**Timber dowelling gantry: product brief**

**Who needs it**
- Carpentry firms that make solid timber walls without glue. Drilling and dowelling by hand limits their output.
- We build each machine to order, about six a year.

**What it is**
- A gantry over a table that clamps a loose stack of crossed boards, drills it and drives in beech dowels.

**The work**
- Panels: up to 3.0 m wide and 4.5 m long, 2.5 t at most.
- Stack to clamp and drill: 60 to 350 mm. The first customer's panel is 210 mm thick.
- Joint, fixed by the customer's wall system: 15 mm holes, chamfered dowels 16.2 x 200 mm.
- Clamping force up to 100 kN, but never above 20 N/cm² on the timber.
- Insertion force up to 45 kN.
- 400 dowels an hour, with 300 on board between refills.
- One person must be able to move a finished panel along the table.

**Where it stands**
- Neighbouring tables are 600 mm high and 3.7 m wide.
- The hall gives 10.5 m of length, 7.5 m of width and 4.2 m of height. The table is to be 8 m long; later customers will want longer ones.
- Flat concrete floor, no pits, no load on the hall's steelwork.
- Supply at one side wall: 400 V three-phase, 63 A; air at 6 bar.
- Dusty hall without central extraction. Chips must be caught at the drill.
- Installed mass up to 8.5 t, table included.

**Safety**
- EN ISO 12100, EN ISO 13849-1, EN 60204-1.
- People walk beside the table. Moving parts must stop before they touch anyone.

**Cost**
- Parts and labour up to €180,000, with 8 m of table. No tooling that six machines a year can't repay.

---

**What the loads ask for**

Clamping pulls the gantry off the floor with up to 100 kN. Driving a dowel can add 45 kN wherever the press stands. These two loads size the frame; its own weight does not. I take them as acting together, which is an upper bound.

**1. The gantry moves and the panel lies still**

A fixed portal would need about 9 m of table for a 4.5 m panel, and would have to push loose boards through. This one is 8 m long. An overhead track would load the hall's steelwork. So the gantry runs on two floor rails 4120 mm apart, with 4000 mm between its posts for the 3700 mm table. Track comes in 4 m modules, so a longer run repeats carriers and table; rails, their seats, energy chain and its trough get longer.

Each side has a 15 N m servo, a 20:1 gearbox and a pinion of 47.7 mm radius: 15 x 20 / 0.0477 = 6.3 kN, at 750 mm/s.

**2. The drilling bridge is also the clamp**

A separate clamp below fixed heads would add the 290 mm range of stack heights to every tool stroke, and to the slender ram. Instead the whole lower bridge comes down with its heads. Its timber strips travel from 50 to 500 mm above the table. The auger's tip waits 16 mm above the clamped face and has a 450 mm stroke, so it reaches 434 mm deep.

At 6 bar, four air cylinders would each need a 230 mm bore for 100 kN. Instead, four 50 kN screw jacks climb spindles that stand on the 120 mm sills, and line shafts keep each side's pair together. One side needs 50 kN x 10 mm / 2π = 80 N m at its nuts. The servo gives 15 x 12 = 180 N m before losses, so 44% efficiency is enough.

The two strips are each 160 mm wide. Motor torque is limited to hold 20 N/cm², so with even pressure full force would be allowed from a stack width of about 1600 mm under both strips.

**3. Steel where the clamp pulls**

Each bridge beam is a 180 x 100 x 10 box with a 180 x 60 channel. The two beams together have about 63 x 10⁶ mm⁴.
- Worst bending is 100 kN on a 1600 mm stack plus 45 kN at midspan: 83 + 46 = 129 kN m, or 185 MPa in S355.
- Each side's motor is limited to 50 kN of clamping. With the ram at the table's edge, one side carries 50 + 43 = 93 kN. That is 46 kN a jack.
- Less the frame's weight, each size 45 travel block sees about 40 kN of uplift, against a 78 kN rating.
- The 100 x 50 rail carrier spans 810 mm between anchor plates: 40 kN x 810 / 4 over 37,400 mm³ gives 217 MPa.

Posts, sills and upper beams share one 220 x 120 x 10 box section, so the shop stocks one size for them.

**4. Two drills to one press**

At an assumed 0.5 mm per turn and 2850 rpm, a 200 mm hole takes 8.4 s, and about 10 s with return and move. One drill would miss the 9 s that 400 an hour allows. The ram needs 2 x 520 / 250 = 4.2 s. So two drills and one press share a pair of rails and one rack. Idle heads park beyond the table's edges: the drills on the left, the press on the right. The second drill and the press both reach from x = -1750 to +1775 mm.

**5. Squeeze the dowel, then drive it**

A 16.2 mm dowel won't start in a 15 mm hole. A hardened die tapers from 16.5 to 15 mm over 18 mm, and water wets the dowel in the wider bore below. The squeezing force closes inside the press frame, mostly through the two of the nose's four M10 screws that lie level with the ram: 45 / 2 = 22.5 kN each.

An air cylinder would need a 309 mm bore for 45 kN. A 24 N m servo with a 2:1 belt and a 10 mm screw lead gives 24 x 2 x 2π / 0.01 = 30 kN before losses. It is rated at 27 kN, with a 45 kN peak.

The ram must pass the 15 mm land, so it is 14.5 mm thick: 45 kN / 165 mm² = 273 MPa, and about 345 MPa where its top end bears round its M6 screw. When the dowel meets the taper, about 310 mm of ram is free above its bronze guide. With pinned ends it would buckle at about 44 kN, just short of the peak. Its 20 mm deep socket and the 25 mm long guide hold its ends better than that; the margin is to be tested. With 310 mm free, the drive limits the force to 44 / 3 = 14.7 kN, for threefold safety against buckling, and raises it only as that length shrinks. Below the guide, the dowel chamber steadies it.

**6. Dowels travel with the press**

Blowing dowels through a hose fails on geometry: a rigid 200 mm dowel in a 20 mm bore needs a bend radius of 1.3 m. So a hopper rides behind the press. A rubber roller lets one layer out, a pusher shoves one dowel off a ledge, and a curved ramp stands it upright in an acetal shuttle. The hopper's section is about 98,000 mm²; at 80% fill that is 380 dowels.

**7. A timber table**

Outside the roller slots and clear of the deck's screws, an auger that runs through should meet plywood, not steel. Spruce is also cheap and light. A joist crossing carries 0.2 N/mm² x 810 x 160 = 26 kN, against about 30 kN allowed. A dowel that jams in the timber can bring this to 26 + 45 = 71 kN, so battens, joists and bearers must be strengthened, which adds mass, and the table is to be tested under the ram. Lowered rollers lie 3 mm below the deck, so the deck takes the clamp. Air lifts them 15 mm; the four tracks of one module carry 32 kN.

**8. People, chips and cables**

A fence would block loading. Four light barriers on each of four guard posts watch the lane, backed by trip rods and pull wires. At 750 mm/s, 30 ms of reaction takes 23 mm. Braking 4.6 t with 30 kN takes 43 mm. With rotor inertia the stop is about 70 mm.

An acetal hood round each auger stands 3 mm above the work. A fan draws its chips into a bin on the left platform.

Power and air come through a chain in a wall trough, towed by a mast, which leaves the floor free. One upright chain feeds the bridge, three lying chains the heads, and a small one each drill slide.

**9. Accuracy without a large milling machine**

Milling 5 m weldments would break the cost aim. The travel, lift, cross and ram rails lie on 5 mm seats of steel-filled epoxy, cast against a ground master. Peelable shims take up the frame's errors at yokes and upper beams.

**Making, for six a year**
- Frames: sawn box section, flat bar and channel, drilled in jigs and welded. Closed sections get vent holes.
- Plates, covers and cabinets: laser-cut and folded, from a few stock thicknesses. Thin walls take rivet nuts.
- Bridge rail pads: drilled after welding, through their own rails.
- Die and auger bush: turned, hardened and ground, with a relief groove at the shoulder.
- Motor shelf and crosshead: seats bored after welding.
- Hood and shuttle: milled acetal.
- Bought: rails, racks, gearboxes, servos, jacks, ball screws, chains, roller tracks, controls.

**Assembly and service**
1. Level, grout and anchor the carriers; cast seats; fit rails and racks.
2. Build the table between them.
3. Lower the side frames on to their shoes.
4. Lower the bridge between the posts and shim it; add upper beams, then platforms with their guard posts.
5. Build the heads on the bench. Centre the die on the lowered ram, then pin the nose.
6. Set the drills on their blocks and hang their chains, then the press with its chain and covers. Add cabinet, upright chain, mast, wall trough with its chain, extractor, dowel store and console.

With the bridge up and the head run past the table's edge, an auger drops out after two set screws, and the ram, with its cover off, after one screw. Slots in the lane let a screwdriver lift out a broken dowel. Only motor brakes hold the raised bridge, so four loose props of 50 x 50 x 5 mm box section, 750 mm long, come with the machine. With the bridge right up, its beams are 752 mm above the sills. Before anyone works under it, two props are stood on each sill, one under each beam and on the table's side of the line shaft; the bridge is lowered on to them and the main switch locked off. Even if the jacks pressed with 100 kN, each prop would take 25 kN over about 840 mm², or 30 MPa.

**Check against the brief**
- Panel 3.0 x 4.5 m: met; 3525 mm across, 5340 mm along. The first drill stops 440 mm short of the table's right edge.
- Stack 60 to 350 mm: met for clamping and drilling.
- Dowels 16.2 x 200 mm in 15 mm holes: sizes met; fit and feeding to be tested. The 204 mm wide hopper suits this length only.
- Clamp 100 kN: with both strips on the stack, met by the drive and, by calculation for a single load, by beams, travel blocks and carriers. Fatigue at the beams' welds and the carriers' threaded holes has still to be worked out, and so have the travel rails' M12 screws, which sit in about every fourth hole; yokes and welds are to be tested. The bridge bows about 10 mm at full clamp, and 15 mm with the ram's peak at midspan, so wide panels get less pressure in the middle. At 1600 mm the mean is already 19.5 N/cm², so torque is set by the highest pressure measured, and full force is kept for stacks on which that stays within the limit. The 20 N/cm² limit is to be tested. With only one strip on the stack, as at the ends of a 3.0 m wide panel, that limit allows 48 kN a side. One jack would then take 48 x 715 / 920 = 37 kN, plus 19 kN from the ram at the panel's edge: 56 kN against its 50 kN. A lower torque limit for this case has to be set before release.
- Insertion 45 kN: missed at the table, where a jammed dowel can bring 71 kN to a joist crossing that may carry about 30 kN. Sizes and spacing of battens, joists and bearers have to be worked out, within the 0.8 t that is left. The drive gives the 45 kN as a peak, not as a continuous force, and only late in the stroke; whether 14.7 kN starts a dowel in the die, the ram's stability and the strengthened table under it are to be tested.
- 400 dowels an hour: to be tested.
- 300 on board: met by calculation, 380.
- Moving 2.5 t: lift met for a panel centred across the table, about 28 kN against 24.5 kN, since the four tracks together lie 179 mm off centre; the push by one person is to be tested.
- Table 600 mm high, 3.7 m wide, 8 m long: met.
- Hall: size met; about 9.2 m long over end stops and wall trough, 6.75 m wide with the trough, 3.65 m high. That leaves 0.75 m of width, all of it for whoever stands at the console, since the trough's wall is only 165 mm from the cabinet. On that side nobody could reach a switch or rake out chips. So switch handle and stop button are on the cabinet's door, the switch handle 1.5 m above the steps, and both of the chip bin's hatches are in its front. The door's hinges allow 180°, but its grip meets the wall at 96°, with the stop button still about 30 mm clear of it.
- Floor and steelwork: no pit. The side wall carries the cable trough, which is fixed clear of the steelwork. Up to about 20 kN per M16 anchor must be proved in each hall's concrete.
- Supply: to be tested. 30 kW draws about 43 A at unity power factor, and reaches 63 A if the factor falls to 0.69; the drives' real factor has to be worked out. Air: the heaviest panel needs 24.5 / 28 x 6 = 5.3 bar at the tracks, so 6 bar is met there; the machine's air consumption isn't worked out yet.
- Chips: to be tested, as are the rails' wipers and the cabinet's seals in the hall's dust.
- Mass 8.5 t: estimated at 7.2 to 7.7 t before the table is strengthened, for which 0.8 t is left. To be weighed.
- Stop before contact: missed at the guard posts, and at the steps when someone walks towards them. The beams lead the steps by 77 mm, but the posts by only 27 mm. Each post needs a safety laser scanner that looks ahead by the stop, lengthened by the scanner's own delay, and by what a person walks meanwhile; dust may trip it. Its height, and its fields beside table, end stops and hall walls, have to be worked out. For the clamp and the heads it is to be tested.
- Safety standards: to be assessed and tested.
- €180,000: not costed. Cast seats, shared sections, the timber table and plain jigs serve it.

The model that follows still lacks the stronger table, the guard posts' scanners and the four props; no machine is released without them.

design.py (build123d, millimetres) builds the pieces and their assembly, and ends with product, the parts list, where each made piece names the folder of its shop programs. Part 1 of 7:

FILE: design.py
"""Floor-rail gantry that clamps, drills and dowels stacks of boards. x runs across the table, y along it, z up."""

import math
from collections import defaultdict, namedtuple
from functools import cache

from build123d import *


# ---------------------------------------------------------------- sizes

# Stock plate and sheet, and the inside radius of their bends
T2, T3, T5, T6, T10, T13, T19, T38 = 1.9, 3.04, 4.76, 6.35, 9.53, 12.7, 19.05, 38.1
BEND_R = {T2: 2.5, T3: 4, T5: 6.5}
PANE_T, HATCH_T = 6, 10
PRESS_FIT, SLIP, LEAD_IN, EDGE = 0.04, 0.02, 0.5, 1  # on the diameter; chamfers
EDGE_BREAK = 0.3  # by hand, on plates and covers that are too large to tumble
PIN_D, PIN_L, WASHER_T = 6, 24, 1.6  # dowel pins and washers
BUSH_HOLE = 16  # for a cable bush
BED, SHIM = 5, 3  # the cast seat under a rail; a shim pack, which peels to 0 and doubles to 6
RELIEF_R = 0.5  # the groove at a ground shoulder

# Profile rail guides: rail, block, the block's holes, the rail's screws
Guide = namedtuple("Guide", "w h top gap block_w body_w flange length steel along across thread screw sink_d sink")
GUIDE_45 = Guide(45, 38, 60, 9.5, 120, 86, 22, 139, 97, 80, 100, 12, 12, 20, 17)
GUIDE_30 = Guide(28, 26, 42, 6, 90, 58, 16, 97, 70, 52, 72, 10, 8, 14, 12)
GUIDE_25 = Guide(23, 22, 36, 5.5, 48, 48, 16, 84, 58, 35, 35, 6, 6, 11, 9)
BLIND_25 = 9  # the depth of the threads in its slim block

# Servo motors with IEC flanges, and their planetary gearboxes
Servo = namedtuple("Servo", "square flange length cap spigot circle screw shaft shaft_l")
FEED_SERVO = Servo(72, 8, 171, 29, 60, 75, 5, 14, 30)
CROSS_SERVO = Servo(84, 10, 224, 28, 80, 100, 6, 19, 40)
MAIN_SERVO = Servo(142, 14, 300, 30, 130, 165, 10, 32, 58)
RAM_SERVO = Servo(194, 18, 390, 30, 180, 215, 12, 38, 80)
PLUG_OUT, PLUG_APART, PLUG_L = 20, 16, 95
Gearbox = namedtuple("Gearbox", "d length spigot neck circle screw journal shaft shaft_l ratio servo")
CROSS_GEARBOX = Gearbox(96, 144, 60, 45, 80, 6, 30, 25, 69.5, 10, CROSS_SERVO)  # the neck carries the output bearing down to the pinion
TRAVEL_GEARBOX = Gearbox(140, 200, 90, 5, 115, 10, 45, 40, 67, 20, MAIN_SERVO)
MESH_ROOM = 1  # round a spigot, to set the mesh or the belt

# Racks of 10 mm pitch and their pinions
RACK, RACK_L, RACK_PITCH, RACK_HOLE_Z, RACK_HOLE_PITCH = 29, 1000, 10, 11, 250
GEAR_M, PRESSURE_ANGLE, BACKLASH = RACK_PITCH / math.pi, 20, 0.3
RACK_LINE = RACK - GEAR_M
CROSS_TEETH, TRAVEL_TEETH = 20, 30
CROSS_R, TRAVEL_R = GEAR_M * CROSS_TEETH / 2, GEAR_M * TRAVEL_TEETH / 2
PINION_W = RACK - 2
Fixing = namedtuple("Fixing", "hub sunk washer_d washer_t screw screw_l")  # a screw in the shaft's DIN 332 centre hole clamps the keyed pinion to the shoulder
FIXINGS = {"Cross": Fixing(10, 14, 35, 4, 10, 20), "Travel": Fixing(15, 0, 52, 6, 16, 40)}

# Track: built in modules, to any length
MODULE, MODULES = 4000, 2
TRACK_L = MODULE * MODULES
PASSAGE = 4000
BOX_W, BOX_H, BOX_WALL = 120, 220, 10  # the section of sills, posts and upper beams
VENT_HOLE = 8  # in the underside of sections that welding closes
RAIL_X = (PASSAGE + BOX_W) / 2
ANCHOR_W, ANCHOR_L, ANCHOR_PITCH, ANCHORS, ANCHOR_HOLE, ANCHOR_APART = 200, 150, 960, 5, 18, 150  # one under each end of a carrier
GROUT, LEVEL_SCREWS = 12, ((-75, -50), (-75, 50), (75, 50))  # the screws that level a plate come out when its grout has set
CARRIER_W, CARRIER_H = 100, 50
ANCHOR_TOP = GROUT + T13
CARRIER_TOP = ANCHOR_TOP + CARRIER_H
RAIL_45_PITCH, RAIL_45_HOLES = 105, 38  # to a module
TRAVEL_RAIL_SCREWS = [end * ((RAIL_45_HOLES - 1) / 2 - k) * RAIL_45_PITCH for end in (-1, 1) for k in range(0, RAIL_45_HOLES // 2, 4)]
TRAVEL_RACK_Z = CARRIER_TOP - RACK - 3
TRAVEL_AXIS_Z = TRAVEL_RACK_Z + RACK_LINE + TRAVEL_R
STOP_H, STOP_RIB_L, STOP_BUFFER_Z, STOP_BUFFER, BUFFER_D, BUFFER_L = 320, 280, 280, 100, 40, 20
DAMPER_D, DAMPER_L, OVERRUN = 44, 47, 3  # buffers and dampers stand this far beyond the end of a range

# Table
TABLE_W, TABLE_H, DECK_T, DECK_L = 3700, 600, 25, 2000
ROLLER_X, SLOT_W = (-930, -205, 495, 1355), 160
DECK_EDGES = list(zip((-TABLE_W / 2, *(x + SLOT_W / 2 for x in ROLLER_X)), (*(x - SLOT_W / 2 for x in ROLLER_X), TABLE_W / 2)))
BATTEN_W, BATTEN_H, BATTEN_IN = 100, 45, 85
JOIST_W, JOIST_H, JOISTS = 120, 120, 9  # one at each end of a module
JOIST_PITCH = (MODULE - JOIST_W) // (JOISTS - 1)
JOIST_TOP = TABLE_H - DECK_T - BATTEN_H
BEARER_W, BEARER_H, BEARER_PITCH, BEARERS = 100, JOIST_TOP - JOIST_H, 810, 5  # glued timber that lies on the floor all along; a crossing bears 30 kN
BATTEN_SPAN, TABLE_VALVE_X = 300, 1760  # the most that a deck spans; the roller tracks' valve
WOOD_SINK, WOOD_GRIP = 18, 60  # counterbores for the frame's screws
ROLLER_D, ROLLER_L, ROLLER_PITCH, ROLLER_TOP, ROLLER_FRAME, ROLLER_LIFT = 50, 68, 125, 597, 84, 15
ROLLER_AXLE, ROLLER_WALL, ROLLER_FLOOR = ROLLER_TOP - JOIST_TOP - ROLLER_D / 2, 3, 5
STACK_X, STACK_W, STACK_L, BOARD_T, LAYERS = 48, 265, 700, 30, 7
HOLE_D, DOWEL_D, DOWEL_L = 15, 16.2, 200

# Side frames and upper beams; x counts outward from the rail
SHOE_W, SHOE_L, SHOE_Y, SHOE_BOLTS = 220, 150, 1000, (176, 100)
SHOE_Z = CARRIER_TOP + BED + GUIDE_45.top
SILL_Z, SILL_L = SHOE_Z + 2 * T19, 2380
SILL_TOP = SILL_Z + BOX_H
SILL_END_X, SILL_END_Z, SILL_END_H = (-70, 240), 160, 250
SILL_BOLTS = [(x, z) for x in (100, 210) for z in (225, 295, 365)]
POST_Y, POST_TOP, CAP_H = 690, 1431, 34
CAP_TOP = POST_TOP + BEND_R[T2] + T2
ENCODER_AT = (20, -595)
POST_SLOT_W, POST_SLOT_L, POST_SLOT_Z, POST_SLOT_APART = 12, 50, 565, 80
BEAM_Z, BEAM_L = 1250, PASSAGE - 4 * T19 - 2 * SHIM
FLANGE_W, FLANGE_H, FLANGE_BOLTS = 150, 300, (48, 130)
EYE_X, EYE_W, EYE_H, EYE_HOLE, EYE_R = (-1800, 800), 96, 74, 35, 34
DRIVE_PAD_W, DRIVE_PAD_H, DRIVE_PAD_T, DRIVE_PLATE_Z = 200, 150, 40, 30
DRIVE_X = BOX_W / 2 + DRIVE_PAD_T + T19
LIFT_RAIL_Z, LIFT_RAIL_L, RAIL_30_PITCH = 890, 880, 160
JACK_PAD = 120
LIFT_STOP, LIFT_STOP_SCREWS = (70, 70, 25), 48  # over the top of each lift rail

# Platforms; x counts outward from the rail
FLOOR_Z, BAND_Z = 570, 400
FRAME_TOP = FLOOR_Z - T5
BASE_X = (-40, 1240)
BASE_Y = SILL_L / 2 + T19 + T13
BASE_KNEE, BASE_HEEL = (850, 385), (240, 185)
STRINGER_W, STRINGER_H, STRINGER_WALL, STRINGER_X = 80, 160, T6, (620, 1200)
RIB_W, RIB_H, RIB_WALL, RIB_L, RIB_Y = 40, 60, 3, 420, (-860, -450, 450, 860)
WELL, SERVO_WELL = (144, 1172), (570, 170)  # room for the bridge and its motor
CHEEK_HOLE_AT = (300, 450)  # for the light barriers' cable
STEP_X, STEP_Y, GUSSET_H = (140, 790), 1450, 155
STEP_W, STEP_D = STEP_X[1] - STEP_X[0], STEP_Y - BASE_Y

# Guards
GUARD_X, GUARD_W, GUARD_D, GUARD_WALL, GUARD_Z = 140, 100, 50, 4, (300, 1675)
BARRIER_Z, BARRIER_D, BARRIER_L, BARRIER_PLATE, BARRIER_OFF, BARRIER_OUT = (1637, 1200, 815, 386), 40, 125, (80, 68), 16, 27
LEAD_Z = (1575, 1275, 750, 455)
STAY, STAY_SKEW, STAY_OUT, STAY_Z, STAY_X, STAY_END = 45, 35, 45, (530, 1230), 108, 22
STAY_RUN = (STEP_D - 2 * STAY_OUT) / math.cos(math.radians(STAY_SKEW))
STAY_L = math.hypot(STAY_RUN, STAY_Z[1] - STAY_Z[0]) + 2 * STAY_END
STAY_BRACKET_H, STAY_FOOT, STAY_SCREW = 50, 48, (35, 14)
TRIP_D, TRIP_WALL, TRIP_OUT, TRIP_Z, TRIP_ARM, TRIP_BEND, TRIP_R, TRIP_CLAMP_Z = 12, 1.5, 14, (560, 840), 250, 75, 36, (620, 800)
TRIP_SWING, TRIP_SWITCH_L, TRIP_SWITCH_SCREWS = 45, 50, 32
WALL_TOP, WALL_D = 1610, 40
WALL_H = WALL_TOP - FLOOR_Z
WALL_GUSSET = (320, 600)  # behind the walls
NARROW_WALL, WIDE_WALL, REAR_WALL, WIRE_X, WIRE_Z = 185, 305, 1075, 2090, 1586

# Bridge, as it lies on the stack
CLAMP_Z = TABLE_H + LAYERS * BOARD_T
CLAMP_RANGE = (TABLE_H + 50 - CLAMP_Z, TABLE_H + 500 - CLAMP_Z)
STRIP_T, STRIP_X, STRIP_PITCH = 50, (-1960, 1880), 720
GIRDER_Z, GIRDER_H, GIRDER_W, GIRDER_L, GIRDER_WALL = CLAMP_Z + STRIP_T, 180, 100, 5320, 10
GIRDER_TOP = GIRDER_Z + GIRDER_H
GAP_Y, CHANNEL_W = 175, 60
CROSS_RAIL_Y, WEB_Y = GAP_Y + GIRDER_W / 2, GAP_Y + GIRDER_W
EDGE_Y = WEB_Y + CHANNEL_W
PLUG_WELD_D, PLUG_WELD_PITCH, PLUG_WELD_Z = 16, 430, 58
CLIP_X, CLIP_APART, CLIP_HOLE = (-1720, -885), 52, 6
RAIL_PAD_W, RAIL_PAD_H, CROSS_RAIL_L = 40, 20, 5300
CROSS_RACKS, CROSS_RACK_Y = 5, 280
PINION_Y = -(CROSS_RACK_Y + RACK_LINE + CROSS_R)
CARRIAGE_Z = GIRDER_TOP + RAIL_PAD_H + BED + GUIDE_30.top
CARRIAGE_TOP = CARRIAGE_Z + T19
PINION_OUT = {"Travel": DRIVE_X - CARRIER_W / 2 - RACK + 1, "Cross": CARRIAGE_TOP - GIRDER_TOP - RACK}  # from the gearbox's face to the teeth
CROSS_STROKE = 3840
TIE_TONGUE, TIE_BUFFER_Y = 140, 100
YOKE_X, YOKE_Y, YOKE_Z, LIFT_BLOCK_Z = BOX_W / 2 + BED + GUIDE_30.top + SHIM, 745, (635, 1010), (720, 960)
JACK_Y, JACK_Z, JACK_X, JACK_W, JACK_BOLTS = 460, (675, 790), (-65, 98), 170, (90, 110)
JACK_WHEEL_D, JACK_WHEEL_H, WORM_X, WORM_Z, WORM_D, WORM_RATIO, BEVEL_RATIO = 88, 40, 52, 725, 20, 6, 2
SPINDLE_D, SPINDLE_TOP, SPINDLE_FOOT, SPINDLE_BOLTS, LEAD = 40, 1250, (110, 20), 80, 10
TUBE_D, TUBE_TOP = 55, 1480
JACK_SHELF_X, JACK_SHELF_W, JACK_GUSSET_H = -70, 176, 150
BEVEL_W, STUB_L, ADAPTER_L, ADAPTER_SPIGOT = 110, 35, 50, 110
Hub = namedtuple("Hub", "d length screw offset seat")  # slit, with a screw across the slit
LINE_HUB, COUPLING_HUB, SLIT = Hub(55, 28, 6, 18, 8), Hub(34, 18, 4, 11.5, 4.5), 1
TRAY_Y, TRAY_W, TRAY_H, TRAY_L = 278, 152, 55, 2950
SHELF_W, SHELF_H, SHELF_WALL, SHELF_X = 60, 100, 6, (-2650, -100)  # under the second drill's chain, as far as its bend rolls
TROUGH_W, TROUGH_H, TROUGH_WALL = 75, 30, 3  # on that shelf
LID_L, LID_X, LID_SCREWS = 1240, (-1370, 1290), 3  # they shut the cables into the rear channel
TRAY_X = (TRAY_L + 2) / 2
RISER_X, RISER_Y, RISER = (-400, 100), 376, (150, 72)  # where the cables come up through the trays

# Energy chains: height of the moving end, its span and sag, the lying run's height and its fixed end
CHAIN_H, CHAIN_W, CHAIN_PITCH, CHAIN_WALL, CHAIN_WINDOW = 104, 66, 100, 5, (56, 72)
LANE_Y = (TRAY_Y + 39, TRAY_Y + 112)
Chain = namedtuple("Chain", "z span sag bed fixed lane")
HIGH_CHAIN = Chain(1728, 1235, 15, GIRDER_TOP + T3, 180, LANE_Y[1])
LOW_CHAIN = Chain(1518, 1320, 7, GIRDER_TOP + T3 + SHELF_H + TROUGH_WALL, 150, LANE_Y[0])
PRESS_CHAIN = Chain(1413, 1350, 5, GIRDER_TOP + T3, -100, LANE_Y[0])
WALL_TROUGH_X, WALL_TROUGH_Y, WALL_TROUGH_Z, WALL_TROUGH = -3305, 900, 3110, (150, 315)  # on the hall's wall, beside the mast
TRAVEL_CHAIN = Chain(3458, 2150, 0.5, WALL_TROUGH_Z + T3, 0, 0)
LIFT_CHAIN_X, LIFT_CHAIN_Y, LIFT_CHAIN_Z, LIFT_CHAIN_R, LIFT_CHAIN = -2295, 650, 1507, 140, (60, 130)
HOSE_EXIT = (-130, -20, -34, 18)  # the last link's side is left open for the suction hose
LIFT_CHAIN_LEGS = (430, 500)  # fixed and moving
FEED_CHAIN_X, FEED_CHAIN_Y, FEED_CHAIN_Z, FEED_CHAIN_R, FEED_CHAIN = -30, -110, 1734, 84, (22, 40)
FEED_CHAIN_LEGS = (270, 30)

# Drill heads; x and y count from the auger
DRILL_X, DRILL_PARK, FEED_STROKE = (-690, -290), (-2430, -2065), 450
DRILL_PLATE_X, DRILL_BLOCK_X, DRILL_PINION_X = (-205, 135), (-125, 85), 10
TONGUE_W, TONGUE_Y, DRILL_WINDOW = 140, -395, (100, -160, 170)
PINION_GUARD_W, PINION_GUARD_Y, PINION_GUARD_CUT = 132, (-390, -314), 24
COLUMN_X, COLUMN_Y, COLUMN_Z = (-125, -85), (10, 160), (880, 1585)
CHEEK_Y, CHEEK_STEP, CHEEK_TOP = (-135, 170), -60, 1690
CHEEK_X = COLUMN_X[0] - T13
COLUMN_BOLTS = [(35, 1170), (135, 1170), (35, 1400), (135, 1400), (35, 1540)]
STRIP_W, STRIP_Z = 30, 1455
ARM_Y, ARM_Z = 110, 1450
FEED_RAIL_Y, FEED_RAIL_L, FEED_RAIL_Z, RAIL_25_PITCH, FEED_BLOCK_Z = 72, 696, 1230, 120, (1395, 1495)
SLIDE_X, SLIDE_W, SLIDE_Z = COLUMN_X[1] + GUIDE_25.top, 52, COLUMN_Z[0] + BUFFER_L + OVERRUN + FEED_STROKE
FEED_STOP_X = -40
SHELF_Z, SHELF_PLAN = 1540, (-79, 72, -130, 165)
MOTOR_Z = SHELF_Z + T19
MOTOR_D, MOTOR_L, MOTOR_FLANGE, MOTOR_SPIGOT, MOTOR_CIRCLE, MOTOR_SHAFT, MOTOR_SHAFT_L, COWL_H = 156, 237, 120, 80, 100, 19, 40, 88  # IEC 80 B14
CAGE_X, CAGE_TOP, CAGE_WINDOW, CAGE_TAB = (-64, 72), (1699, 1766), (-48, 44, 1590), (22, 1668)
FEED_X, FEED_Y = -52, 128
Screw = namedtuple("Screw", "d length journal end end_l nut nut_l flange flange_t flat circle bolt")
FEED_SCREW = Screw(25, 605, 17, 14, 25, 40, 85, 62, 12, 48, 51, 6)  # DIN 69051
Thrust = namedtuple("Thrust", "d ring h circle bolt bolts lock lock_h pitch")
FEED_BEARING = Thrust(62, 30, 25, 48, 6, 3, 28, 10, 1)
LANTERN_D, LANTERN_H, LANTERN_WINDOW, COUPLING_L = 86, 96, 16, 48
COUPLING_Z = LANTERN_H - COUPLING_L - 6
CLAMP_SCREW_Z = (COUPLING_HUB.length / 2, COUPLING_L - COUPLING_HUB.length / 2)
HEAD_PLATE_Z = COLUMN_Z[1]
LANTERN_Z = HEAD_PLATE_Z + T19
CHUCK_D, CHUCK_Z, CHUCK_H, SHANK_D, SHANK_IN, SET_SCREW_Z = 45, 1479, 74, 13, 36, (10, 26, 52)
CHUCK_SEAT, LANTERN_SEAT = CHUCK_Z + CHUCK_H - MOTOR_Z + MOTOR_SHAFT_L, FEED_BEARING.h + 1
AUGER_TIP, AUGER_FLUTE, AUGER_PITCH, SHANK_FLAT = 826, 480, 60, 1
FOOT_Z, FOOT_X, HOOD_W, HOOD_H, HOOD_POCKET, HOOD_MOUTH = COLUMN_Z[0] - T19, (-205, 35), 64, 48, (36, 42), 32
FOOT_PIN_Y, PIN_SLOT = (25, 110), (PIN_D + 2 * SLIP, 9, 13)  # one pin places the foot, the other clocks it in a slot: width, length, depth
HOOD_INLET, SPIGOT_FIT, CUFF_L = 25, 0.08, 30  # the air that carries the chips; on the diameter
BUSH_D, BUSH_COLLAR, BUSH_L = 26, (32, 6), 30
HOSE_X, HOSE_D, SPIGOT_SEAT, SPIGOT_BORE, SPIGOT_L = -172, 44, 40, 34, 55

# Press head; x and y count from the ram
PRESS_X, PRESS_PARK, RAM_STROKE = 100, -1750, 520
PRESS_PLATE_X, PRESS_BLOCK_X, PRESS_PINION_X = (-110, 520), (-45, 470), 300
FRAME_IN = 72
FRAME_OUT = FRAME_IN + T19
NOSE_Y, NOSE_TOP, HEAD_Y, HEAD_Z, SIDE_FRONT = (-120, 30), 882, (-15, 135), 2130, -140
RAM_SLIDE_Y, RAM_SLIDE_W, RAM_SLIDE_Z, RAM_BLOCK_Z = 95, 110, (1790, 2090), (1840, 2040)
BACK_Y = RAM_SLIDE_Y + T19 + GUIDE_30.top + BED
RAM_RAIL_L, RAM_RAIL_Z = 880, 1670
SETTING_HOLE, RAM_STOP_X = 12, 49  # for the M10 screws of nose and head block
CROSSHEAD_X, CROSSHEAD_Y, CROSSHEAD_Z, CROSSHEAD_H = (-55, 68), -22, 1885, 55
RAM_D, RAM_TIP, RAM_SOCKET = 14.5, 1310, 20
RAM_L = CROSSHEAD_Z + RAM_SOCKET - RAM_TIP
GUIDE_Z, GUIDE_Y, GUIDE_FLANGE, GUIDE_BOSS, GUIDE_BORE, GUIDE_SCREWS = 1302, 28, (52, 8), (22, 25), 14.6, 38  # keeps the ram from buckling
RAM_SCREW_AT = (20, 50)
RAM_SCREW = Screw(40, 790, 30, 22, 108, 63, 93, 93, 18, 70, 78, 8)  # DIN 69051
RAM_BEARING, BEARING_SEAT, LOCK_ROOM = Thrust(100, 50, 38, 80, 8, 4, 45, 14, 1.5), 4, 62
MOTOR_PLATE_Z, MOTOR_PLATE_Y = HEAD_Z + T38, -60
TENSION_W, TENSION_HOLE, TENSION_SET, TENSION_GAP, TENSION_LUG = 184, 110, 3, 6, (40, 26)  # the motor slides to tension the belt
BELT_PITCH, BELT_W, BELT_APART, PULLEY_TEETH, PULLEY_Z = 8, 50, 269.6, (56, 28), 2205  # HTD 880-8M
PULLEY_HUB_D, PULLEY_HUB_L = (48, 64), 16
PULLEY_R = [teeth * BELT_PITCH / math.tau - 0.7 for teeth in PULLEY_TEETH]
DIE_D, DIE_COLLAR, DIE_L, DIE_MOUTH, DIE_TAPER, DIE_LAND, DIE_RELIEF = 32, (40, 6), 66, 16.5, 18, 6, 16
WATER_Z, WATER_HOLE, WATER_GROOVE = 852, 2, (1, 3)
LANE, LANE_X, LANE_Z = -50, (8.6, 460), (NOSE_TOP, 1320)
LEDGE_Z, RAMP_Z, RAMP_R, RAMP_ANGLE, RAMP_W = 1280, 1000, 200, 42, 25  # a dowel tips off the ledge and slides down the ramp upright
LANE_FOOT, LANE_SKIRT, LANE_SLOT = 60, 1140, 8
LANE_BACK = LANE + T19 / 2 + T5
LANE_ROOM = 18  # half the slot that the lane passes through
SHUTTLE_PLAY = 0.6  # to the welded walls round it
SHUTTLE_X, SHUTTLE_Y, SHUTTLE_H, SHUTTLE_GRIP, GROOVE = (SHUTTLE_PLAY - FRAME_IN, LANE_X[0] - SHUTTLE_PLAY), (-115, -30), 418, 40, 16.6
SHUTTLE_CYLINDER = (-33, 1180, 66, 90, 120)  # x, z, width, height, length
BOARD_Y, BOARD_TOP, SPACER_D, SPACER_AT = 10, 1478, 16, [(x, z) for x in (150, 440) for z in (1170, 1300)]
PUSHER_X, PUSHER_W, PUSHER_Z, PUSHER_SCREWS = 106, 42, (LEDGE_Z + 1, 1478), (22, 32)
PUSHER_ARM_Z, PUSHER_BAR_X, PUSHER_BAR_H, PUSHER_STROKE, RUNNER_L = (1350, 1380), (206, 356), 16, 210, 104
HOPPER_X, HOPPER_Y, HOPPER_TOP, HOPPER_SLOPE, HOPPER_LEG = (210.5, 414.5), (100, 415), 1730, 25, (180, 270)  # it holds 380 dowels, which lie along x
HOPPER_GAP, HOPPER_EDGE, SNOUT_Y = 19, 6, LANE + T19 / 2 + T5 + 0.5  # the dowels roll through its snout in one layer
STIR_D, STIR_Y, STIR_HUB, STIR_SCREWS = 50, 95, 34, 24  # the roller that keeps them from bridging
RODLESS_X, RODLESS_Z, RODLESS = (95, 460), 1445, 38
END_WALL_X, END_WALL_Y, END_WALL_NECK = 476, (-100, 160), (-62, 60)
SHIELD_X, SHIELD_Y, SHIELD_TOP = (48, 468), -167, 1385
COVER_Y, RAM_COVER_Z, DRIVE_COVER_X, DRIVE_COVER_Z = -150, (1570, 1895, 2434), 96, (1480, 2325)
HOOD_LIP, HOOD_SCREW_IN, LOADING_TOP = 28, 17, 1900  # the hopper is filled from behind, under the hood
VENT_W, VENT_L, VENT_PITCH, VENTS, VENT_X, VENT_Z = 7, 44, 33, 10, 301, (1520, 2250)
COVER_HOLE, COVER_HOLE_Z = 6, (1520, 1820)
PUMP_Z, PUMP_D, PUMP_Y = 1374, 110, -160
OILER_X, OILER_Y, OILER_Z, OILER_D = 164, (-392, -330), 1075, 66
VALVES_Y, VALVES_Z, WATER_VALVE_Z = -20, 1660, 1735
TUBE_HOLE, TUBE_HOLE_AT, WATER_DOWN = 30, (70, 1248), (110, 145)  # ways for air and water
TANK = (130, 400, 45, 165, 160)
JUNCTION, JUNCTION_AT, JUNCTION_SCREWS, M12_PLUG = (110, 60, 25), (0, 1560), 100, (15, 35)
JUNCTION_PORTS = [(u, v) for v in (14, -14) for u in (-36, -12, 12, 36)]

# Left platform
CABINET_X, CABINET_Y, CABINET_TOP = (-3215, -2385), (480, 920), 2302
CABINET_W, CABINET_D, CABINET_H = CABINET_X[1] - CABINET_X[0], CABINET_Y[1] - CABINET_Y[0], CABINET_TOP - FLOOR_Z
PANEL_W, PANEL_H, PANEL_D, PANEL_Z = 780, 1560, 25, 1440  # the mounting panel
GLAND_Y, GLAND_Z, GLAND = 790, 860, (150, 130)  # the cables' window
INLET_X, INLET_Y, OUTLET_X, OUTLET_Y, DOOR_D = (-3207, -3130), (492, 580), (-3040, -2900), (745, 835), 25
FRAME_LAP, FRAME_T, EARTH_AT, DOOR_EARTH_Z = 10, 10, (-2800, 1010), 800  # round the cables' windows; earth studs
DOOR_SWING, HATCH_SWING = 180, 160  # in the hall, the wall stops the door at 96
DOOR_FRAME_W, DOOR_LAP, DOOR_GAP, DOOR_FOAM, SEAL_W = 30, 10, 2, 3, 8
LOCK_IN, LOCK_APART, TONGUE_L, TONGUE_T, TONGUE_RAMP = 55, 1100, 45, 4, (2, 6)
HATCH_GAP, HATCH_FOAM = 2.6, 4
# Cabinet units: width, height and depth, and their places on the panel
DEVICES = {
    "Main switch": ((110, 130, 120), [(310, 640)]),
    "Mains filter": ((80, 200, 150), [(190, 620)]),
    "Contactor": ((70, 130, 130), [(90, 640), (0, 640)]),
    "Control supply": ((110, 130, 140), [(-120, 640)]),
    "Control computer": ((130, 130, 140), [(-280, 640)]),
    "Bus supply": ((120, 230, 200), [(300, 300)]),
    "Ram drive": ((90, 230, 200), [(180, 300)]),
    "Inverter": ((80, 180, 170), [(50, 300), (-50, 300)]),
    "Safety controller": ((200, 110, 80), [(-250, 300)]),
    "Circuit breakers": ((160, 90, 70), [(250, -330)]),
    "Motor starter": ((45, 140, 110), [(100, -330), (40, -330)]),
    "Bus fuses": ((70, 130, 100), [(-60, -330)]),
    "Branch fuses": ((100, 110, 110), [(-200, -330)]),
    "Earth bar": ((200, 40, 20), [(-100, -480)]),
    "Servo drive": ((60, 230, 200), [(x, -80) for x in range(-320, 321, 80)]),
}
BUS_BAR, BUS_BAR_V, CABINET_STOP = (700, 24, 10), -20, (-3050, 1450)  # across the servo modules; the left side's stop button, on the door
FAN_X, FAN_Z, FAN_FLANGE, FAN_OUTLET, FAN_LEAD = -2600, 1150, 10, 94, (-2470, -590)
FAN_D, FAN_W, FAN_AXIS, FAN_SOCKET = 340, 120, (110, 200), 100  # its axis lies below the outlet and behind the bin
COOLER_X, COOLER_Y, COOLER, COOLER_AIR, COOLER_SCREWS = -2813, 680, (520, 360, 368), 300, (452, 116)
AIR_Y, AIR_Z = 700, 2130
BIN_X, BIN_Y = (-3000, -2212), (-1430, -790)
BIN_W, BIN_D = BIN_X[1] - BIN_X[0], BIN_Y[1] - BIN_Y[0]
HATCH_X, HATCH_Z, HATCH_LAP = (-2762, -2284), (982, 1280), 22  # it ends short of the light barrier
LOW_HATCH_Z, HATCH_LEAD = 598, (-2850, -1050)  # the chips are raked out through a second hatch, under the first
HINGE_X = (-2736, -2593, -2450, -2307)
HINGE_W, HINGE_LEAF, HANDLE_X, HANDLE_Z, HANDLE_L = 36, 32, -2475, 1192, 120
FILTER_X, FILTER_Y, FILTER_D, FILTER_H, CRANK_ANGLE = -2520, -1110, 410, 398, -42
MAST, MAST_WALL, MAST_X, MAST_Y, MAST_Z, MAST_LEAN = 80, 4, -3260, 490, (2657, 3190, 3550), 15
MAST_OVER = (MAST_Z[1] - MAST_Z[0]) * math.tan(math.radians(MAST_LEAN))
MAST_KNEE_L = (MAST_Z[1] - MAST_Z[0]) / math.cos(math.radians(MAST_LEAN))
MAST_FOOT_Z = FLOOR_Z + T13
MAST_LEG_L = MAST_Z[0] - MAST_FOOT_Z - T10
MAST_FOOT_L, TOW_PLATE, TOW_Z = 180, (300, 130, 45), 3515
ARCH_H, ARCH_WEB, ARCH_R, ARCH_BOLT_Z = 195, 90, 100, (3385, 3450, 3515)
SUPPLY_AT, TOW_ARM_W, SUPPLY_BOX, SUPPLY_BOX_Y = (-3290, 3580), 90, (120, 200, 100), 100
MESH_W, MESH_H, MESH_PITCH, MESH_L = 60, 44, 65, (260, 520, 650, 130)
DUCT_L, DUCT_W, DUCT_H, DUCT_WALL = 3500, 60, 60, 2  # on the rear upper beam

# Right platform
STORE_X, STORE_Y, STORE_TOP = (2720, 3090), (-100, 220), 1437
STORE_OPENING = (2760, 2990, 700, 1370)  # in its back, away from the bridge
MAT_X, MAT_Y, MAT_T, MAT_SCREW_X, MAT_LEAD, LOADING_STOP = (2260, 3280), (300, 780), 11, (2280, 3180), (2900, 540), (2900, 1250)  # where the hopper is filled
UPRIGHT_X, UPRIGHT_KNEE, UPRIGHT_PEAK, UPRIGHT_TOP = (2830, 3135), 2930, 3050, 2095
UPRIGHT_SCREW_X, UPRIGHT_SCREW_Z = 3118, (1785, 1980, 2070)
SIGHT_X, SIGHT_Z, SIGHT_H, SIGHT_RISE = (2897, 3020), (700, 1052), 190, 115
PILLAR_X, PILLAR, PILLAR_HOLE, PILLAR_HOLE_Z = 3145, 100, 32, 1150  # the console's column
PILLAR_Y = STORE_Y[0] - PANE_T + PILLAR / 2
GREASE_LEAD = (3020, 275)
GREASE_SCREW_X, GREASE_SCREW_Z = 2990, (1447, 1597)
GREASE_AT, SCREEN_Z, DESK_Z, STOP_AT, LAMP_AT = (2960, -35), 1307, 880, (120, 1248), (28, -150)
CONSOLE_Z, CONSOLE_W, CONSOLE_D = (800, 1838), 400, 50
CONSOLE_X, CONSOLE_Y = PILLAR_X + PILLAR / 2 + CONSOLE_D, STORE_Y[0] - PANE_T + CONSOLE_W / 2 - 20
WINDOW_X, WINDOW_BORDER = 3110, 26
PARTITION_X, PARTITION_Y, PARTITION_TOP = (2205, 3100), 800, 1410
CHUTE, CHUTE_T = [(0, -80), (505, -80), (505, 239), (295, 239), (0, 50)], 18
REAR_WALL_X, REAR_WINDOWS, REAR_WINDOW_Z = 2225, ((44, 183), (275, 935)), (1450, 1575)
INFILL_SCREWS = [(REAR_WALL_X + u, z) for u in (229, 965, 1021) for z in (1465, 1550)]


# ---------------------------------------------------------------- standard screws and the holes that they ask for
# Cap screws are of class 10.9; machine screws and set screws go in with medium threadlocker.

PITCH = {3: 0.5, 4: 0.7, 5: 0.8, 6: 1, 8: 1.25, 10: 1.5, 12: 1.75, 16: 2}
CLEAR = {3: 3.4, 4: 4.5, 5: 5.5, 6: 6.6, 8: 9, 10: 11, 12: 13.5, 16: 17.5}
TAP_DRILL = {3: 2.5, 4: 3.3, 5: 4.2, 6: 5, 8: 6.8, 10: 8.5, 12: 10.2, 16: 14}
CAP_HEAD = {3: 5.5, 4: 7, 5: 8.5, 6: 10, 8: 13, 10: 16, 12: 18, 16: 24}
BUTTON_HEAD = {4: 7.6, 5: 9.5, 6: 10.5, 8: 14}
KEY = {3: 2.5, 4: 3, 5: 4, 6: 5, 8: 6, 10: 8, 12: 10, 16: 14}
LENGTHS = (6, 8, 10, 12, 16, 20, 25, 30, 35, 40, 45, 50, 55, 60, 65, 70, 80, 90, 100)
SCREW_NAMES = {"ISO4762": "Cap screw", "ISO7380": "Button screw", "ISO10642": "Countersunk screw", "ISO4026": "Set screw", "WOOD": "Wood screw"}
RivetNut = namedtuple("RivetNut", "hole length thread neck")  # as set; for walls too thin to tap
RIVET_NUTS = {4: RivetNut(6, 8.7, 4.5, 4.7), 5: RivetNut(7, 9.8, 5.5, 5.6), 6: RivetNut(9, 11.2, 6.5, 7.2)}
DRILL_POINT = 0.3  # of the diameter, for 118 degrees
SINK_LEAD = 1  # a countersink's cone runs on above the head

UP, DOWN, RIGHT, LEFT, BACK, FRONT = (0, 0, 1), (0, 0, -1), (1, 0, 0), (-1, 0, 0), (0, 1, 0), (0, -1, 0)
LOW = (Align.CENTER, Align.CENTER, Align.MIN)
CUT = Mode.SUBTRACT

# A hole in its piece's coordinates. tap: the thread's diameter, tapped: its length; blind holes end in the drill's point.
Bore = namedtuple("Bore", "at way d depth tap tapped blind sink flat reamed", defaults=(0, 0, False, 0, False, False))
bores, places, bodies, screw_sizes = defaultdict(list), defaultdict(list), defaultdict(list), {}
joins, order, joints, couples, drives, tools, cables, mounted = [], [], [], [], [], [], [], []


def aim(point, z=UP, y=None):
    """A place with its z axis, and its y axis if that matters, in the given directions."""
    y = Vector(y or (BACK if abs(Vector(z).Z) > 0.9 else UP))
    return Location(Plane(point, x_dir=y.cross(Vector(z)), z_dir=z))


def grid(a, b):
    """The corners of a rectangle of holes about its middle."""
    return [(i * a / 2, k * b / 2) for i in (-1, 1) for k in (-1, 1)]


def ring(circle, count=4, start=45):
    return [(circle / 2 * math.cos(a), circle / 2 * math.sin(a)) for a in (math.radians(start + 360 * k / count) for k in range(count))]


def row(pitch, count):
    return [(k - (count - 1) / 2) * pitch for k in range(count)]


def mid(pair):
    return sum(pair) / 2


def span(pair):
    return pair[1] - pair[0]


def tidy(vector, digits=4):
    return tuple(round(v, digits) + 0.0 for v in vector)


def point(place, x=0, y=0, z=0):
    return (place * Pos(x, y, z)).position


def turned(place, way):
    return point(place, *way) - place.position


def place_of(copy):
    piece, _, number = copy.rpartition("-")
    return places[piece][int(number) - 1]


def add_bore(copy, at, way, *sizes, **more):
    back = place_of(copy).inverse()
    hole = Bore(tidy(point(back, *at), 3), tidy(turned(back, way), 8), *sizes, **more)
    if hole not in bores[copy.rpartition("-")[0]]:
        bores[copy.rpartition("-")[0]].append(hole)


class Stage:
    """What is put together on one bench: its copies, their screws and joins, and the order in which they go in."""

    def __init__(self, name, body, frame=Pos()):
        self.name, self.body, self.frame, self.steps = name, body, frame, []

    def beside(self, name, body=None):
        return Stage(f"{self.name} {name}", body or self.body, self.frame)

    def copy(self, piece, place, body=None):
        places[piece].append(self.frame * place)
        bodies[body or self.body].append(name := f"{piece}-{len(places[piece])}")
        return name

    def step(self, names, way=UP, travel=300):
        """The copies come in along a way, or along a list of moves that counts from their place outward."""
        route = {"path": [tidy(turned(self.frame, move)) for move in way]} if isinstance(way, list) else {"from": tidy(turned(self.frame, way)), "travel": travel}
        self.steps.append({"put": list(names), **route})
        return names

    def put(self, piece, place, way=UP, travel=300, body=None, **joined):
        """One copy; joined names the copies that it is welded, pressed, clamped or glued to."""
        name = self.step([self.copy(piece, place, body)], way, travel)[0]
        for how, others in joined.items():
            joins.extend([name, other, how] for other in ([others] if isinstance(others, str) else others))
        return name

    def unit(self, place, parts, way=UP, travel=300):
        """The parts of one bought unit, each on its body."""
        return self.step([self.copy(piece, place, body) for piece, body in parts.items()], way, travel)

    def pour(self, piece, place, onto):
        """Resin that is cast where it stays."""
        name = self.copy(piece, place)
        self.steps.append({"put": [name], "in_place": "poured"})
        joins.extend([name, host, "glue"] for host in onto)
        return name

    def take(self, other, way=UP, travel=600):
        order.append({"group": other.name, "steps": other.steps})
        self.step(["@" + other.name], way, travel)

    def arrival(self, copy):
        """The number of the step that brings a copy, and the steps of the group that it comes in."""
        groups = {"@" + entry["group"]: entry["steps"] for entry in order}

        def brings(step):
            return any(name == copy or any(map(brings, groups.get(name, ()))) for name in step["put"])

        k = next(k for k, step in enumerate(self.steps) if brings(step))
        return k, groups.get(self.steps[k]["put"][0])

    def rivet_nuts(self, d, spots, way, host, wall, cover):
        """Sets them in a thin wall, just before the cover comes over them or the wall leaves its bench."""
        nut, body = RIVET_NUTS[d], next(body for body in bodies if host in bodies[body])
        names = [self.copy(f"Rivet nut m{d}", aim(spot, -way), body) for spot in spots]
        for name, spot in zip(names, spots):
            add_bore(host, point(self.frame, *spot), turned(self.frame, way), nut.hole, wall, sink=nut.hole + 1)
            joins.append([name, host, "crimp"])
        self.step(names, -way, nut.length + 2)
        step, (late, group), (covered, _) = self.steps.pop(), self.arrival(host), self.arrival(cover)
        group.append(step) if late > covered else self.steps.insert(covered, step)

    def screws(self, d, spots, way, through, into, wall=None, kind="ISO4762", length=None, sink=None, body=None, singly=False, then=None, blind=None):
        """Screws with their heads at the spots, through (copy or gap, thickness) pairs and into a copy.

        wall: its thread goes right through, or a rivet nut if it is thin; sink: a counterbore; then: the moves that bring them over their holes;
        blind: the depth of a bought part's thread."""
        grip = sum(t for _, t in through)
        thin = wall and wall < 0.95 * d
        if thin:
            self.rivet_nuts(d, [Vector(spot) + Vector(way) * grip for spot in spots], Vector(way), into, wall, through[-1][0])
            length = min(n for n in LENGTHS if n >= grip + RIVET_NUTS[d].length - 0.4)
        elif wall and not length:
            length = max(min(n for n in LENGTHS if n >= grip + 0.95 * d), max(n for n in LENGTHS if n <= grip + min(wall - 0.5, 2 * d)))
        length = length or min(n for n in LENGTHS if n >= grip + 1.25 * d)
        size = f"{d}x{length}" if kind == "WOOD" else f"M{d}x{length}"
        screw_sizes[piece := f"{SCREW_NAMES[kind]} {size}"] = (kind, d, length, size)
        ahead, names = turned(self.frame, way), []
        cone = {"WOOD": 2 * d, "ISO10642": 2.24 * d}.get(kind, 0)
        for spot in spots:
            names.append(self.copy(piece, aim(spot, -Vector(way)), body))
            at = point(self.frame, *spot)
            if sink and cone:  # drilled, down to the countersink's rim
                add_bore(through[0][0], at - ahead * sink[1], ahead, sink[0], round(sink[1] - DRILL_POINT * (sink[0] - cone - 0.4), 1), blind=True)
            elif sink:
                add_bore(through[0][0], at - ahead * sink[1], ahead, *sink, flat=True)
            for k, (copy, t) in enumerate(through):
                if copy:
                    add_bore(copy, at, ahead, d + 0.5 if kind == "WOOD" else CLEAR[d], t, sink=0 if k else round(cone + 0.2 * bool(cone), 1))
                at += ahead * t
            if kind == "WOOD":
                add_bore(into, at, ahead, round(0.65 * d, 1), math.ceil(length - grip), blind=True)
            elif wall and not thin:
                add_bore(into, at, ahead, TAP_DRILL[d], wall, d, wall)
            elif blind:
                add_bore(into, at, ahead, TAP_DRILL[d], blind + 1, d, blind, True)
            elif not wall:
                tapped = math.ceil(length - grip + 2 * PITCH[d])
                add_bore(into, at, ahead, TAP_DRILL[d], tapped + math.ceil(2 * PITCH[d]), d, tapped, True)
        for lot in [[name] for name in names] if singly else [names]:
            self.step(lot, [Vector(way) * -(length + 20), *then] if then else -Vector(way), length + 5)

    def pin(self, at, out, into, cover=None, t=0):
        """A dowel pin, pressed half way into a face; it is a slip fit in the cover, t thick, if one is named."""
        at, out = Vector(at), Vector(out)
        self.put("Dowel pin", aim(at - out * PIN_L / 2, out), out, t + PIN_L, press=into)
        add_bore(into, point(self.frame, *at), -turned(self.frame, out), PIN_D, PIN_L / 2 + 2, blind=True, reamed=True)
        if cover:
            add_bore(cover, point(self.frame, *(at + out * t)), -turned(self.frame, out), PIN_D + SLIP, t, reamed=True)

    def washers(self, spots, out, body=None):
        """M6 washers on a face. Returns the spots for their screws' heads."""
        self.step([self.copy("Washer", aim(spot, out), body) for spot in spots], out, 100)
        return [Vector(spot) + Vector(out) * WASHER_T for spot in spots]

    def bush(self, copy, at, out):
        """A cable bush, pressed into a hole."""
        self.put("Cable bush", aim(at, out), out, 20, press=copy)

    def set_screw(self, hub, at, out, shaft_d, hub_d, body):
        """An M8 set screw in a hub; at lies on the shaft's axis."""
        screw_sizes[piece := "Set screw M8x12"] = ("ISO4026", 8, 12, "M8x12")
        at, out, deep = Vector(at), Vector(out), (hub_d - shaft_d) / 2 + 3
        self.step([self.copy(piece, aim(at + out * (shaft_d / 2 + 12), out), body)], out, 30)
        add_bore(hub, point(self.frame, *(at + out * hub_d / 2)), -turned(self.frame, out), TAP_DRILL[8], deep, 8, deep)

    def clamp_screws(self, copy, hub, heights, body):
        """The screws across the slits of a clamping coupling's hubs."""
        place = self.frame.inverse() * place_of(copy)
        spots = [point(place, hub.seat, hub.offset, z) for z in heights]
        self.screws(hub.screw, spots, turned(place, LEFT), [(copy, hub.seat)], copy, hub.d / 2, length=3 * hub.screw + 2 * (hub.screw > 4), sink=(CAP_HEAD[hub.screw] + 0.6, hub.d / 2), body=body)

    def hole(self, copy, at, way, d, depth):
        """A way for cables through one wall."""
        add_bore(copy, point(self.frame, *at), turned(self.frame, way), d, depth)

    def joint(self, name, kind, on, at, axis, reach=None, **more):
        joints.append({"name": name, "type": kind, "on": on, "moves": name, "at": tidy(point(self.frame, *at)), "axis": tidy(turned(self.frame, axis)), **({"range": list(reach)} if reach else {}), **more})


# ---------------------------------------------------------------- features that many pieces share


def block(x0, x1, y0, y1, z0, z1, mode=Mode.ADD):
    with Locations((x0, y0, z0)):
        Box(x1 - x0, y1 - y0, z1 - z0, align=(Align.MIN,) * 3, mode=mode)


def barrel(d, start, length, way=UP, mode=Mode.ADD):
    """A cylinder from a point, or from a height on the z axis."""
    with Locations(aim(start if isinstance(start, tuple) else (0, 0, start), way)):
        Cylinder(d / 2, length, align=LOW, mode=mode)


def spun(points):
    """The solid of a half section (radius, z) about the z axis."""
    with BuildPart(mode=Mode.PRIVATE) as part:
        with BuildSketch(Plane.XZ):
            Polygon(*points, align=None)
        revolve(axis=Axis.Z)
    return part.part


def seat_bore(d, mouth, depth, way=DOWN):
    """A bore with a lead-in at its mouth."""
    r = d / 2
    tool = spun([(0, 0), (r + LEAD_IN, 0), (r, LEAD_IN), (r, depth), (0, depth)])
    with Locations(aim(mouth, way)):
        add(tool, mode=CUT)


def drill(piece):
    """Cuts the holes of the screws that pass through this piece or end in it."""
    alike = defaultdict(list)
    for hole in bores[piece]:
        alike[hole[2:]].append(aim(hole.at, hole.way))
    for (d, depth, tap, tapped, blind, sink, flat, _), spots in alike.items():
        r, end = (tap or d) / 2, depth + (0 if blind or flat else 0.2)
        mouth = [(0, -SINK_LEAD), (sink / 2 + SINK_LEAD, -SINK_LEAD), (r, sink / 2 - r)] if sink else [(0, -0.01), (r, -0.01)]
        floor = [(r, tapped), (d / 2, tapped)] if tap and blind else []
        tip = [(d / 2, end), (0, end + DRILL_POINT * d)] if blind else [(r, end), (0, end)]
        tool = spun([*mouth, *floor, *tip])
        with Locations(*spots):
            add(tool, mode=CUT)


def break_edges(part, t, corners=True):
    """Chamfers the edges where the cut faces of a sheet, t thick, meet its two sides. corners: also at the bends' ends, which in a tray lie against each other."""
    cuts = [face for face in part.faces() if 2 * face.area < t * sum(edge.length for edge in face.edges())]
    sides = {edge for face in part.faces() if face not in cuts for edge in face.edges()}
    cuts = [face for face in cuts if corners or not face.edges().filter_by(GeomType.CIRCLE)]
    if EDGE_BREAK:
        chamfer([edge for face in cuts for edge in face.edges() if edge in sides], EDGE_BREAK)


def slit(hub, heights):
    """Slits a coupling's hubs on the +y side."""
    for z in heights:
        block(-SLIT / 2, SLIT / 2, 0, hub.d, z - hub.length / 2, z + hub.length / 2, CUT)


def hollow_section(plane, w, h, wall):
    """A cold-formed box section, w along the plane's x."""
    with BuildSketch(plane, mode=Mode.PRIVATE) as section:
        RectangleRounded(w, h, 2 * wall)
        RectangleRounded(w - 2 * wall, h - 2 * wall, wall, mode=CUT)
    return section.sketch


def folded(plane, points, t):
    """The section of a folded sheet: points follow its outside and turn to the left."""
    outer = [Vector(*p) for p in points]
    normals = [(b - a).normalized().rotate(Axis.Z, 90) for a, b in zip(outer, outer[1:])]
    inner = [p + (m + n) * (t / (1 + m.dot(n))) for p, m, n in zip(outer, normals[:1] + normals, normals + normals[-1:])]
    with BuildSketch(plane, mode=Mode.PRIVATE) as section:
        with BuildLine():
            FilletPolyline(*outer, radius=BEND_R[t] + t)
            FilletPolyline(*inner, radius=BEND_R[t])
            Line(outer[0], inner[0])
            Line(outer[-1], inner[-1])
        make_face()
    return section.sketch


def tray(w, h, depth, t=T3):
    """A panel on z = 0 with its four edges folded up; the corners stay open."""
    for plane, across, along in ((Plane.XZ, w, h), (Plane.YZ, h, w)):
        extrude(folded(plane, [(-across / 2, depth), (-across / 2, 0), (across / 2, 0), (across / 2, depth)], t), amount=along / 2 - BEND_R[t] - t, both=True)


def front_and_sides(w, depth, h, t=T3):
    """One of the two interlocking U's of a sheet box, which stands on z = 0 with its front at y = 0."""
    extrude(folded(Plane.XY, [(-w / 2, depth), (-w / 2, 0), (w / 2, 0), (w / 2, depth)], t), amount=h)


def floor_back_and_top(w, depth, h, t=T3):
    """The other U, between the sides of the first."""
    start = t + BEND_R[t]
    extrude(folded(Plane.YZ, [(start, 0), (depth, 0), (depth, h), (start, h)], t), amount=w / 2 - t, both=True)
    for z in (0, h - t):
        block(start - w / 2, w / 2 - start, t, start, z, z + t)  # tongues that reach the front, between its bends

def rim(w, h, width, t):
    """A flat rectangular ring on z = 0."""
    with BuildPart() as part:
        with BuildSketch():
            Rectangle(w, h)
            RectangleRounded(w - 2 * width, h - 2 * width, 3, mode=CUT)
        extrude(amount=t)
    return part.part


S235, S355, DC01, STAINLESS = "mild steel S235", "structural steel S355", "steel DC01", "stainless steel 304"
HARD_STAINLESS = "stainless steel 420"
GREY, SLATE, ORANGE, BLUE = "#d6d2ca paint", "#9c9a98 paint", "#ee5f0a paint", "#1b2650 paint"
BLACK, PLASTIC = "#1c1c1c paint", "black plastic"
pieces = {}


def name_of(function):
    return function.__name__.removeprefix("make_").replace("_", " ").capitalize()


def made(material, finish, **more):
    """Lists the piece that a function models as one that the shop makes."""

    def listed(function):
        pieces[name_of(function)] = {"folder": function.__name__.removeprefix("make_"), "material": material, "finish": finish, **more}
        return function

    return listed


def bought(what, material, finish, kilos=None, **more):
    """Lists the piece that a function models as a bought one."""

    def listed(function):
        pieces[name_of(function)] = {"bought": what, "material": material, "finish": finish, **({"grams": round(1000 * kilos)} if kilos else {}), **more}
        return function

    return listed


def thread(d, pitch, start, end, male=True):
    return {"male": male, "d": d, "pitch": pitch, "from": list(start), "to": list(end)}


def make_screw(piece):
    kind, d, length, _ = screw_sizes[piece]
    r, socket = d / 2, KEY[d] if kind == "ISO4762" else KEY[d] * 0.7
    tip = [(0, -length), (0.2, -length), (r, 1.2 * d - length)] if kind == "WOOD" else [(0, -length), (r - 0.5, -length), (r, 0.5 - length)]
    head = {
        "ISO4762": lambda: [(r, 0), (CAP_HEAD[d] / 2, 0), (CAP_HEAD[d] / 2, 0.9 * d), (CAP_HEAD[d] / 2 - 0.1 * d, d)],
        "ISO7380": lambda: [(r, 0), (BUTTON_HEAD[d] / 2, 0), (BUTTON_HEAD[d] / 2, 0.1 * d), (0.7 * d, 0.38 * d), (0.42 * d, 0.55 * d)],
        "ISO10642": lambda: [(r, -0.62 * d), (1.12 * d, 0)],
        "ISO4026": lambda: [(r, 0)],
        "WOOD": lambda: [(r, -r), (d, 0)],
    }[kind]()
    with BuildPart() as part:
        add(spun([*tip, *head, (0, head[-1][1])]))
        with BuildSketch(Plane.XY.offset(head[-1][1])):
            RegularPolygon(socket / 2, 6, major_radius=False)
        extrude(amount=-0.45 * d, mode=CUT)
    return part.part


# ---------------------------------------------------------------- bought drive parts

RAIL_45, RAIL_30, RAIL_25 = (f"profile rail and carriages size {n} with wipers and lubrication units, {load} kN, cut to length" for n, load in ((45, 78), (30, 38.7), (25, 26.5)))
RACK_SET = "rack and pinion set, 10 mm pitch, hardened"
FEED_MOTOR, CROSS_MOTOR, MAIN_MOTOR, RAM_MOTOR = (f"servo motor 400 V {watts} W, {torque} N m, 3000 rpm, with brake and absolute encoder" for watts, torque in ((750, 2.4), (1300, 4.2), (4700, 15), (7500, 24)))
CROSS_REDUCER, TRAVEL_REDUCER = "planetary gearbox 10:1, size 90, with a long output neck and taper roller bearings", "planetary gearbox 20:1, size 140"
JACK = "screw jack 50 kN, worm gearbox 6:1 with standing ball screw 40 x 10"
BEVEL = "bevel gearbox 2:1 with through shaft, size 110, and its motor adapter"


def rail_section(size, play=0):
    w, waist, h = size.w / 2 + play, 0.37 * size.w + play, size.h
    with BuildSketch(Plane.YZ, mode=Mode.PRIVATE) as section:
        half = [(w, -play), (w, 0.45 * h), (waist, 0.58 * h), (waist, 0.68 * h), (w, 0.8 * h), (w, h + play)]
        Polygon(*half, *[(-y, z) for y, z in reversed(half)], align=None)
    return section.sketch


def guide_rail(piece, size, length):
    with BuildPart() as part:
        extrude(rail_section(size), amount=length / 2, both=True)
        drill(piece)
    return part.part


def guide_block(piece, size):
    with BuildPart() as part:
        block(-size.steel / 2, size.steel / 2, -size.body_w / 2, size.body_w / 2, size.gap, size.top)
        block(-size.steel / 2, size.steel / 2, -size.block_w / 2, size.block_w / 2, size.top - size.flange, size.top)
        block(-size.length / 2, size.length / 2, 1 - size.body_w / 2, size.body_w / 2 - 1, size.gap, size.top - 1.5)  # end caps with wipers
        extrude(rail_section(size, 0.08), amount=size.length, both=True, mode=CUT)
        drill(piece)
    return part.part


@bought(RAIL_45, "bearing steel", "ground steel")
def make_travel_rail():
    return guide_rail("Travel rail", GUIDE_45, TRACK_L)


@bought(RAIL_45, "bearing steel", "ground steel")
def make_travel_block():
    return guide_block("Travel block", GUIDE_45)


@bought(RAIL_30, "bearing steel", "ground steel")
def make_lift_rail():
    return guide_rail("Lift rail", GUIDE_30, LIFT_RAIL_L)


@bought(RAIL_30, "bearing steel", "ground steel")
def make_cross_rail():
    return guide_rail("Cross rail", GUIDE_30, CROSS_RAIL_L)


@bought(RAIL_30, "bearing steel", "ground steel")
def make_ram_rail():
    return guide_rail("Ram rail", GUIDE_30, RAM_RAIL_L)


@bought(RAIL_30, "bearing steel", "ground steel")
def make_guide_block():
    return guide_block("Guide block", GUIDE_30)


@bought(RAIL_25, "bearing steel", "ground steel")
def make_feed_rail():
    return guide_rail("Feed rail", GUIDE_25, FEED_RAIL_L)


@bought(RAIL_25, "bearing steel", "ground steel")
def make_feed_block():
    return guide_block("Feed block", GUIDE_25)


def rail_bed(piece, size, length):
    """The weldments are too long for the mill: each rail's seat is cast on them against a ground master, which is set true by wire and level"""
    with BuildPart() as part:
        Box(length, size.w, BED, align=LOW)
        drill(piece)
    return part.part


BED_RESIN = "steel-filled epoxy resin for machine seats, poured"


@bought(f"{BED_RESIN}, travel rail", "epoxy resin", "#55585a plastic")
def make_travel_bed():
    return rail_bed("Travel bed", GUIDE_45, TRACK_L)


@bought(f"{BED_RESIN}, lift rail", "epoxy resin", "#55585a plastic")
def make_lift_bed():
    return rail_bed("Lift bed", GUIDE_30, LIFT_RAIL_L)


@bought(f"{BED_RESIN}, cross rail", "epoxy resin", "#55585a plastic")
def make_cross_bed():
    return rail_bed("Cross bed", GUIDE_30, CROSS_RAIL_L)


@bought(f"{BED_RESIN}, ram rail", "epoxy resin", "#55585a plastic")
def make_ram_bed():
    return rail_bed("Ram bed", GUIDE_30, RAM_RAIL_L)


def shim(piece, w, h):
    with BuildPart() as part:
        with BuildSketch():
            RectangleRounded(w, h, 8)
        extrude(amount=SHIM)
        drill(piece)
    return part.part


@bought("laminated shim 70 x 90 x 3, layers of 0.05", "stainless steel", "stainless steel")
def make_yoke_shim():
    return shim("Yoke shim", GUIDE_30.steel, GUIDE_30.block_w)


@bought("laminated shim 150 x 300 x 3, layers of 0.05", "stainless steel", "stainless steel")
def make_beam_shim():
    return shim("Beam shim", FLANGE_W, FLANGE_H)


@bought(RACK_SET, "steel C45", "#5a544c steel")
def make_rack():
    slope, root = math.tan(math.radians(PRESSURE_ANGLE)), RACK - 2.25 * GEAR_M
    tip, foot = RACK_PITCH / 4 - GEAR_M * slope, RACK_PITCH / 4 + 1.25 * GEAR_M * slope
    teeth = [(x + u, z) for x in row(RACK_PITCH, RACK_L // RACK_PITCH) for u, z in ((-foot, root), (-tip, RACK), (tip, RACK), (foot, root))]
    with BuildPart() as part:
        with BuildSketch(Plane.XZ):
            Polygon((RACK_L / 2, 0), (-RACK_L / 2, 0), (-RACK_L / 2, root), *teeth, (RACK_L / 2, root), align=None)
        extrude(amount=-RACK)
        drill("Rack")
    return part.part


def keyed(d, start, length, play=0, mode=Mode.ADD):
    """A shaft end along z with its DIN 6885 key toward +y, or the bore that takes it."""
    w, high = next(key for limit, key in ((17, (5, 2)), (22, (6, 2.5)), (30, (8, 3)), (38, (10, 3)), (44, (12, 3))) if d <= limit)
    barrel(d, start, length, mode=mode)
    block(-w / 2 - play, w / 2 + play, 0, d / 2 + high + 4 * play, start, start + length, mode)


def pinion(count, bore, fixing):
    """An involute pinion on z = 0, with a tooth toward +y."""
    pitch_r, angle = GEAR_M * count / 2, math.radians(PRESSURE_ANGLE)
    base_r, root_r = pitch_r * math.cos(angle), pitch_r - 1.25 * GEAR_M
    involute = lambda r: math.tan(a := math.acos(min(base_r / r, 1))) - a
    half = lambda r: (RACK_PITCH / 2 - BACKLASH) / (2 * pitch_r) + involute(pitch_r) - involute(r)
    radii = (root_r, max(base_r, pitch_r - GEAR_M), pitch_r - GEAR_M / 4, pitch_r + GEAR_M / 3, pitch_r + GEAR_M)
    flank = [(r, -half(r)) for r in radii] + [(r, half(r)) for r in reversed(radii)]
    with BuildPart() as part:
        with BuildSketch():
            Polygon(*[(-r * math.sin(a + k * math.tau / count), r * math.cos(a + k * math.tau / count)) for k in range(count) for r, a in flank], align=None)
        extrude(amount=PINION_W)
        barrel(2 * root_r - 10, -fixing.hub, fixing.hub + 1)
        keyed(bore + SLIP, -fixing.hub, fixing.hub + RACK, 0.02, CUT)
        if fixing.sunk:  # washer and screw head pass over the channel's flange
            seat_bore(fixing.washer_d + 1, (0, 0, PINION_W), fixing.sunk)
    return part.part


@bought(RACK_SET, "steel C45", "#5a544c steel")
def make_cross_pinion():
    return pinion(CROSS_TEETH, CROSS_GEARBOX.shaft, FIXINGS["Cross"])


@bought(RACK_SET, "steel C45", "#5a544c steel")
def make_travel_pinion():
    return pinion(TRAVEL_TEETH, TRAVEL_GEARBOX.shaft, FIXINGS["Travel"])
